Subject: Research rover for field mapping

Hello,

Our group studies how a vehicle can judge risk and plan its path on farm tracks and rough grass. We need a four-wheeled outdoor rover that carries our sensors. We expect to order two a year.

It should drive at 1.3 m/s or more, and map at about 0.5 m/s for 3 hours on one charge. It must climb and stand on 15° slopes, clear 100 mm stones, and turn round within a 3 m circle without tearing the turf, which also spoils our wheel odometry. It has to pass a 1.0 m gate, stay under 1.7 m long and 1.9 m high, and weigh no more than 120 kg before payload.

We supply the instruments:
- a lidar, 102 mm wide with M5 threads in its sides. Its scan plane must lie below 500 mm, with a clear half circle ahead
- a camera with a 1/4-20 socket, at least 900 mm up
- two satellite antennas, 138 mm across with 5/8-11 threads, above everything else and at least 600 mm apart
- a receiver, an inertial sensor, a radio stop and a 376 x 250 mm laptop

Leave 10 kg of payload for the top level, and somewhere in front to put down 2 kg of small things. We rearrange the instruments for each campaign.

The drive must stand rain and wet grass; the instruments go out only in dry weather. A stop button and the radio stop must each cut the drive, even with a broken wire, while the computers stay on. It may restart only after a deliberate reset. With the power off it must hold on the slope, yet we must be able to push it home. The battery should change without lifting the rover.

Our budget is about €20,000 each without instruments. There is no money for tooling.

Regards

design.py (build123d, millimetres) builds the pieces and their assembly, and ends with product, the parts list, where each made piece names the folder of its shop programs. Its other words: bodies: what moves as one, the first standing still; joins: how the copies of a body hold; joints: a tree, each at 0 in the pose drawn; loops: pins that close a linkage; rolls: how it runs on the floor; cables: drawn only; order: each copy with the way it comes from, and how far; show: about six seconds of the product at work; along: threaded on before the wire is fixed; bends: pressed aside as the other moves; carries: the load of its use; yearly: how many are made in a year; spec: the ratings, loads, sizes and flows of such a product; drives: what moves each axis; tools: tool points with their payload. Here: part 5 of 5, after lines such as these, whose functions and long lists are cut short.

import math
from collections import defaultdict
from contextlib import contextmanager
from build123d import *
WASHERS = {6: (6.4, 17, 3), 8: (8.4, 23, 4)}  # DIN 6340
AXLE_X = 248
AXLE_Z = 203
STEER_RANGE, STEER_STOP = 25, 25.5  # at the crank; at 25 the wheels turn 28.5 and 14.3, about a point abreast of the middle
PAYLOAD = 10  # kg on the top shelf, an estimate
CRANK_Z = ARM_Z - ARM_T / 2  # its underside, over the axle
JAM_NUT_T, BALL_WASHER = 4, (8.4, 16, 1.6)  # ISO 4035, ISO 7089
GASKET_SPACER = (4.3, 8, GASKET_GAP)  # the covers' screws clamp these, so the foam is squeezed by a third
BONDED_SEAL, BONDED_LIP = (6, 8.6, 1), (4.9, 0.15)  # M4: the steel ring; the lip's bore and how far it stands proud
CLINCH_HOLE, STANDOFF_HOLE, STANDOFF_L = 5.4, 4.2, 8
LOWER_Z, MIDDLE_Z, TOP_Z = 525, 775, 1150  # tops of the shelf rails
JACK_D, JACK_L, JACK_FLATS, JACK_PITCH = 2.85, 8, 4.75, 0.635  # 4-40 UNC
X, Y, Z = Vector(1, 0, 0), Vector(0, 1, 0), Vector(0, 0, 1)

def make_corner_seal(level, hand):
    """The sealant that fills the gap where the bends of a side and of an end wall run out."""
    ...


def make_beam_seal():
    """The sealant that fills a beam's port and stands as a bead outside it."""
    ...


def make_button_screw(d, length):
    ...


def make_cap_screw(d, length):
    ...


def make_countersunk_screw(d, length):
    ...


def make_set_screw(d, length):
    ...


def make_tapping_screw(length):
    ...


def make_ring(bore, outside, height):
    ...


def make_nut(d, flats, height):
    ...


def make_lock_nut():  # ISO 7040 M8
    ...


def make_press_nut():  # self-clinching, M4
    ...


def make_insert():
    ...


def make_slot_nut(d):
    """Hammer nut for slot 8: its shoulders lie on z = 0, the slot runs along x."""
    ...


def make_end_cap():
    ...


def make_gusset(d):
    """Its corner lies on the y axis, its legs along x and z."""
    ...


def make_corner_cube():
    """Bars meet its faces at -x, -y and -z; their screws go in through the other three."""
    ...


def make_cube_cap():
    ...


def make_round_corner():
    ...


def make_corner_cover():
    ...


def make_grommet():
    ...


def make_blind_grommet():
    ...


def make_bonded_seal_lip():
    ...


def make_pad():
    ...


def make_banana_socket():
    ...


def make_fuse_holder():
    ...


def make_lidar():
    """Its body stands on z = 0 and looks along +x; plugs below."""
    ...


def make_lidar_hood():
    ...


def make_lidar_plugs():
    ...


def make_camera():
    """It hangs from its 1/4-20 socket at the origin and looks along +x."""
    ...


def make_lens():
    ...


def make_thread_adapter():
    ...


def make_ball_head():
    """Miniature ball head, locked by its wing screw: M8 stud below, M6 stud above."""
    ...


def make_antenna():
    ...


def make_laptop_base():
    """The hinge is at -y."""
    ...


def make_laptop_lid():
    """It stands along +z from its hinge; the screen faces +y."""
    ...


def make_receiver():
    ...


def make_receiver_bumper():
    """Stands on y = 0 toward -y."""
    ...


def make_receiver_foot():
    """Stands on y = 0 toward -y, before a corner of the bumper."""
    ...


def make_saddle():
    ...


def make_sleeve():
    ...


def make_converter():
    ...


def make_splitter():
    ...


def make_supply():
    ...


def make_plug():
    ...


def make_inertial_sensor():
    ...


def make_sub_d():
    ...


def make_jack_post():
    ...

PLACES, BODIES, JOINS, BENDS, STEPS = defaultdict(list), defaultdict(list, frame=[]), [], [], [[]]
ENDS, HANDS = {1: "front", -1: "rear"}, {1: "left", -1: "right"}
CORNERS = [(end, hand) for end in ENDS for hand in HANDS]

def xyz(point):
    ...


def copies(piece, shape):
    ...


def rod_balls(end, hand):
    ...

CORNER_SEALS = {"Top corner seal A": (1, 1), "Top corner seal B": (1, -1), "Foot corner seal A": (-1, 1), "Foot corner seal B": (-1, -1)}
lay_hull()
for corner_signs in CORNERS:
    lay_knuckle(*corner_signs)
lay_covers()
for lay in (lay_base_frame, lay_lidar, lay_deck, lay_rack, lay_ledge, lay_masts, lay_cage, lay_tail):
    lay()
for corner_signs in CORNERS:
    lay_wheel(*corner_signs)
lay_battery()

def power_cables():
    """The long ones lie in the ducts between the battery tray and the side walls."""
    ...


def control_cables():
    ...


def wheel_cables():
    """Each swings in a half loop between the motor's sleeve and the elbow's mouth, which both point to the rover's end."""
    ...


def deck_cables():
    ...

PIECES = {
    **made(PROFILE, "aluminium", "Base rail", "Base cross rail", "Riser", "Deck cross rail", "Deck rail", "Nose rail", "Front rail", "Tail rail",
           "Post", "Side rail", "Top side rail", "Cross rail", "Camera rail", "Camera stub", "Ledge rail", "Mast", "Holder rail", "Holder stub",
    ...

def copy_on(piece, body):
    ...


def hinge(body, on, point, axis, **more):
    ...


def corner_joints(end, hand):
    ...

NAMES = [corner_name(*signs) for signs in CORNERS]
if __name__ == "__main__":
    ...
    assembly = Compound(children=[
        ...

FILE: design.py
        *copies("Lidar", make_lidar()),  # Lidar
        *copies("Lidar hood", make_lidar_hood()),  # Lidar hood
        *copies("Lidar plugs", make_lidar_plugs()),  # Lidar plugs
        *copies("Camera", make_camera()),  # Camera
        *copies("Lens", make_lens()),  # Lens
        *copies("Thread adapter", make_thread_adapter()),  # Thread adapter
        *copies("Antenna", make_antenna()),  # Antenna
        *copies("Ball head", make_ball_head()),  # Ball head
        *copies("Laptop base", make_laptop_base()),  # Laptop base
        *copies("Laptop lid", make_laptop_lid()),  # Laptop lid
        *copies("Laptop sleeve", make_sleeve()),  # Laptop sleeve
        *copies("Receiver", make_receiver()),  # Receiver
        *copies("Receiver bumper", make_receiver_bumper()),  # Receiver bumper
        *copies("Receiver foot", make_receiver_foot()),  # Receiver foot
        *copies("Cable saddle", make_saddle()),  # Cable saddle
        *copies("Instrument supply", make_supply()),  # Instrument supply
        *copies("Converter", make_converter()),  # Converter
        *copies("Splitter", make_splitter()),  # Splitter
        *copies("Red plug", make_plug()),  # Red plug
        *copies("Black plug", make_plug()),  # Black plug
        *copies("Inertial sensor", make_inertial_sensor()),  # Inertial sensor
        *copies("D-sub socket", make_sub_d()),  # D-sub socket
        *copies("Jack post", make_jack_post()),  # Jack post
        *copies("Jack nut", make_nut(JACK_D, JACK_FLATS, 1.6)),  # Jack nut
        *copies("Red socket", make_banana_socket()),  # Red socket
        *copies("Black socket", make_banana_socket()),  # Black socket
        *copies("Socket nut", make_nut(8, 10, 2.5)),  # Socket nut
        *copies("Fuse holder", make_fuse_holder()),  # Fuse holder
        *copies("Fuse holder nut", make_nut(12, 15, 3)),  # Fuse holder nut
        *copies("Grommet", make_grommet()),  # Grommet
        *copies("Blind grommet", make_blind_grommet()),  # Blind grommet
        *copies("Top corner seal A", make_corner_seal(*CORNER_SEALS["Top corner seal A"])),  # Top corner seal A
        *copies("Top corner seal B", make_corner_seal(*CORNER_SEALS["Top corner seal B"])),  # Top corner seal B
        *copies("Foot corner seal A", make_corner_seal(*CORNER_SEALS["Foot corner seal A"])),  # Foot corner seal A
        *copies("Foot corner seal B", make_corner_seal(*CORNER_SEALS["Foot corner seal B"])),  # Foot corner seal B
        *copies("Beam seal", make_beam_seal()),  # Beam seal
        *copies("Gasket spacer", make_ring(*GASKET_SPACER)),  # Gasket spacer
        *copies("Pad", make_pad()),  # Pad
        *copies("Hammer nut M5", make_slot_nut(5)),  # Hammer nut M5
        *copies("Hammer nut M6", make_slot_nut(6)),  # Hammer nut M6
        *copies("Gusset M6", make_gusset(6)),  # Gusset M6
        *copies("Gusset M8", make_gusset(8)),  # Gusset M8
        *copies("Corner cube", make_corner_cube()),  # Corner cube
        *copies("Cube cap", make_cube_cap()),  # Cube cap
        *copies("Round corner", make_round_corner()),  # Round corner
        *copies("Corner cover", make_corner_cover()),  # Corner cover
        *copies("End cap", make_end_cap()),  # End cap
        *copies("Button screw M3x12", make_button_screw(3, 12)),  # Button screw M3x12
        *copies("Button screw M3x6", make_button_screw(3, 6)),  # Button screw M3x6
        *copies("Button screw M4x10", make_button_screw(4, 10)),  # Button screw M4x10
        *copies("Button screw M4x20", make_button_screw(4, 20)),  # Button screw M4x20
        *copies("Button screw M4x8", make_button_screw(4, 8)),  # Button screw M4x8
        *copies("Button screw M5x12", make_button_screw(5, 12)),  # Button screw M5x12
        *copies("Button screw M6x12", make_button_screw(6, 12)),  # Button screw M6x12
        *copies("Button screw M6x16", make_button_screw(6, 16)),  # Button screw M6x16
        *copies("Button screw M8x16", make_button_screw(8, 16)),  # Button screw M8x16
        *copies("Button screw M8x20", make_button_screw(8, 20)),  # Button screw M8x20
        *copies("Button screw M8x25", make_button_screw(8, 25)),  # Button screw M8x25
        *copies("Cap screw M3x20", make_cap_screw(3, 20)),  # Cap screw M3x20
        *copies("Cap screw M4x10", make_cap_screw(4, 10)),  # Cap screw M4x10
        *copies("Cap screw M4x12", make_cap_screw(4, 12)),  # Cap screw M4x12
        *copies("Cap screw M5x10", make_cap_screw(5, 10)),  # Cap screw M5x10
        *copies("Cap screw M5x30", make_cap_screw(5, 30)),  # Cap screw M5x30
        *copies("Cap screw M6x20", make_cap_screw(6, 20)),  # Cap screw M6x20
        *copies("Cap screw M6x25", make_cap_screw(6, 25)),  # Cap screw M6x25
        *copies("Cap screw M6x30", make_cap_screw(6, 30)),  # Cap screw M6x30
        *copies("Cap screw M6x35", make_cap_screw(6, 35)),  # Cap screw M6x35
        *copies("Cap screw M6x40", make_cap_screw(6, 40)),  # Cap screw M6x40
        *copies("Countersunk screw M4x20", make_countersunk_screw(4, 20)),  # Countersunk screw M4x20
        *copies("Countersunk screw M5x16", make_countersunk_screw(5, 16)),  # Countersunk screw M5x16
        *copies("Countersunk screw M8x20", make_countersunk_screw(8, 20)),  # Countersunk screw M8x20
        *copies("Set screw M6x12", make_set_screw(6, 12)),  # Set screw M6x12
        *copies("Tapping screw 2.9x9.5", make_tapping_screw(9.5)),  # Tapping screw 2.9x9.5
        *copies("Bonded seal ring", make_ring(*BONDED_SEAL)),  # Bonded seal ring
        *copies("Bonded seal lip", make_bonded_seal_lip()),  # Bonded seal lip
        *copies("Plain washer M8", make_ring(*BALL_WASHER)),  # Plain washer M8
        *copies("Jam nut M8", make_nut(8, 13, JAM_NUT_T)),  # Jam nut M8
        *copies("Lock nut M8", make_lock_nut()),  # Lock nut M8
        *copies("Washer M6", make_ring(*WASHERS[6])),  # Washer M6
        *copies("Washer M8", make_ring(*WASHERS[8])),  # Washer M8
        *copies("Press nut M4", make_press_nut()),  # Press nut M4
        *copies("Standoff", make_ring(3, STANDOFF_HOLE, STANDOFF_L)),  # Standoff
        *copies("Insert M3", make_insert()),  # Insert M3
    ])

product = {
    "name": "Four-wheel-steered field rover with sensor rack",
    "yearly": 2,
    "pieces": PIECES,
    "bodies": dict(BODIES),
    "joins": JOINS,
    "joints": [*[hinge(f"{ENDS[end]} crank", "frame", (end * AXLE_X, 0, AXLE_Z + CRANK_Z), Z, range=[-STEER_RANGE, STEER_RANGE]) for end in ENDS],
               *[joint for signs in CORNERS for joint in corner_joints(*signs)]],
    "loops": [{"between": [f"{name} rod", f"{name} knuckle"], "at": xyz(rod_balls(*signs)[1]), "axis": xyz(Z)} for name, signs in zip(NAMES, CORNERS)],
    # Steering: 0.32 N m x 300 x 0.45; wheels: 0.64 N m x 43 x 0.75. The drivers' current limits, 9 A and 18 A, set the peaks: 90 A in all.
    # A brake gives 0.5 N m x 43 / 0.75 = 29 N m at its wheel; the front pair alone cannot lift the rear of the loaded rover.
    "drives": [*[{"joint": f"{end} steering", "by": [f"Steering gearmotor-{k + 1}", f"Steering shaft-{k + 1}"], "rated": 43, "peak": 80, "speed": 60}
                 for k, end in enumerate(ENDS.values())],
               *[{"joint": f"{name} wheel", "by": [copy_on("Wheel gearbox", f"{name} knuckle"), copy_on("Drive shaft", f"{name} wheel")],
                  "rated": 20, "peak": 40, "speed": 420, "brake": True} for name in NAMES]],
    "rolls": {"along": xyz(X), "wheels": [[f"{name} wheel", copy_on("Tyre", f"{name} wheel")] for name in NAMES]},
    "bends": BENDS,
    "tools": [{"on": "Top shelf-1", "at": [0, 0, TOP_Z], "payload_kg": PAYLOAD}],
    "carries": [{"on": ["Top shelf-1"], "newtons": 10 * PAYLOAD}],
    # Supply rails
    #   battery, 25.6 V 30 Ah, 100 A: fuse 125 A in its back > socket > isolator > fuse block, in 16 mm2; the block also takes the charge socket (10 A, isolator on)
    #   drive rail, 25.6 V, fuse 100 A, 16 and 10 mm2: contactor > two wheel drivers (2 x 20 A each), the steering driver (2 x 12 A)
    #     and the shunt regulator, which holds the rail under 30 V when the motors feed it
    #     each wheel's motor, thermistor, brake and encoder: its axle's wheel driver, one hybrid cable through an elbow gland in the side
    #     each steering motor: the steering driver, one two-core cable; the worm holds the angle
    #   safety rail, 25.6 V, fuse 3 A: safety relay and radio stop; an eight-core lead takes both channels through stop button and radio stop, and the reset button
    #     the relay's contacts open the contactor's coil, the three drivers' torque-off inputs and the four brakes' supply, which is apart from the drive rail
    #     it closes again only on the reset button, and only if the contactor's mirror contact shows it open
    #   control rail, 25.6 V, fuse 2 A: controller board, which makes 5 V for itself and for the two angle sensors
    #     once the relay is closed, the board charges the drive rail through a resistor and then lets the contactor close
    #     CAN and logic supply from the board to the three drivers; a USB serial lead from the board to the laptop
    #   deck rail, 25.6 V, fuse 10 A: instrument supply, 12 V 12 A > splitter > lidar, satellite receiver and interface board (5 V for the inertial sensor)
    #     12 V > converter, 19 V 3.4 A > laptop, which reads lidar, camera, receiver and inertial sensor; the antennas hang on the receiver
    # Red leads and the black ones beside them are single cores, the rest are sheathed cables; lugs, small plugs and ties are not drawn
    "cables": power_cables() + control_cables() + wheel_cables() + deck_cables(),
    "order": STEPS[0],
    "show": [{"move": {"roll": 500}, "seconds": 1.5},
             {"move": {"front steering": STEER_RANGE, "rear steering": -STEER_RANGE}, "seconds": 1},
             {"move": {"front steering": -STEER_RANGE, "rear steering": STEER_RANGE}, "seconds": 1.5},
             {"move": {"front steering": 0, "rear steering": 0}, "seconds": 0.8},
             {"move": {"roll": 1100}, "seconds": 1.5}],
    "spec": {"size": [1475, 858, 1690], "grams": 90000,
             "volts": 25.6, "watts": 1150, "run_hours": 3,
             "loads": [{"joint": "front steering", "newton_metres": 80}, {"joint": "front left wheel", "newton_metres": 40}]},
}
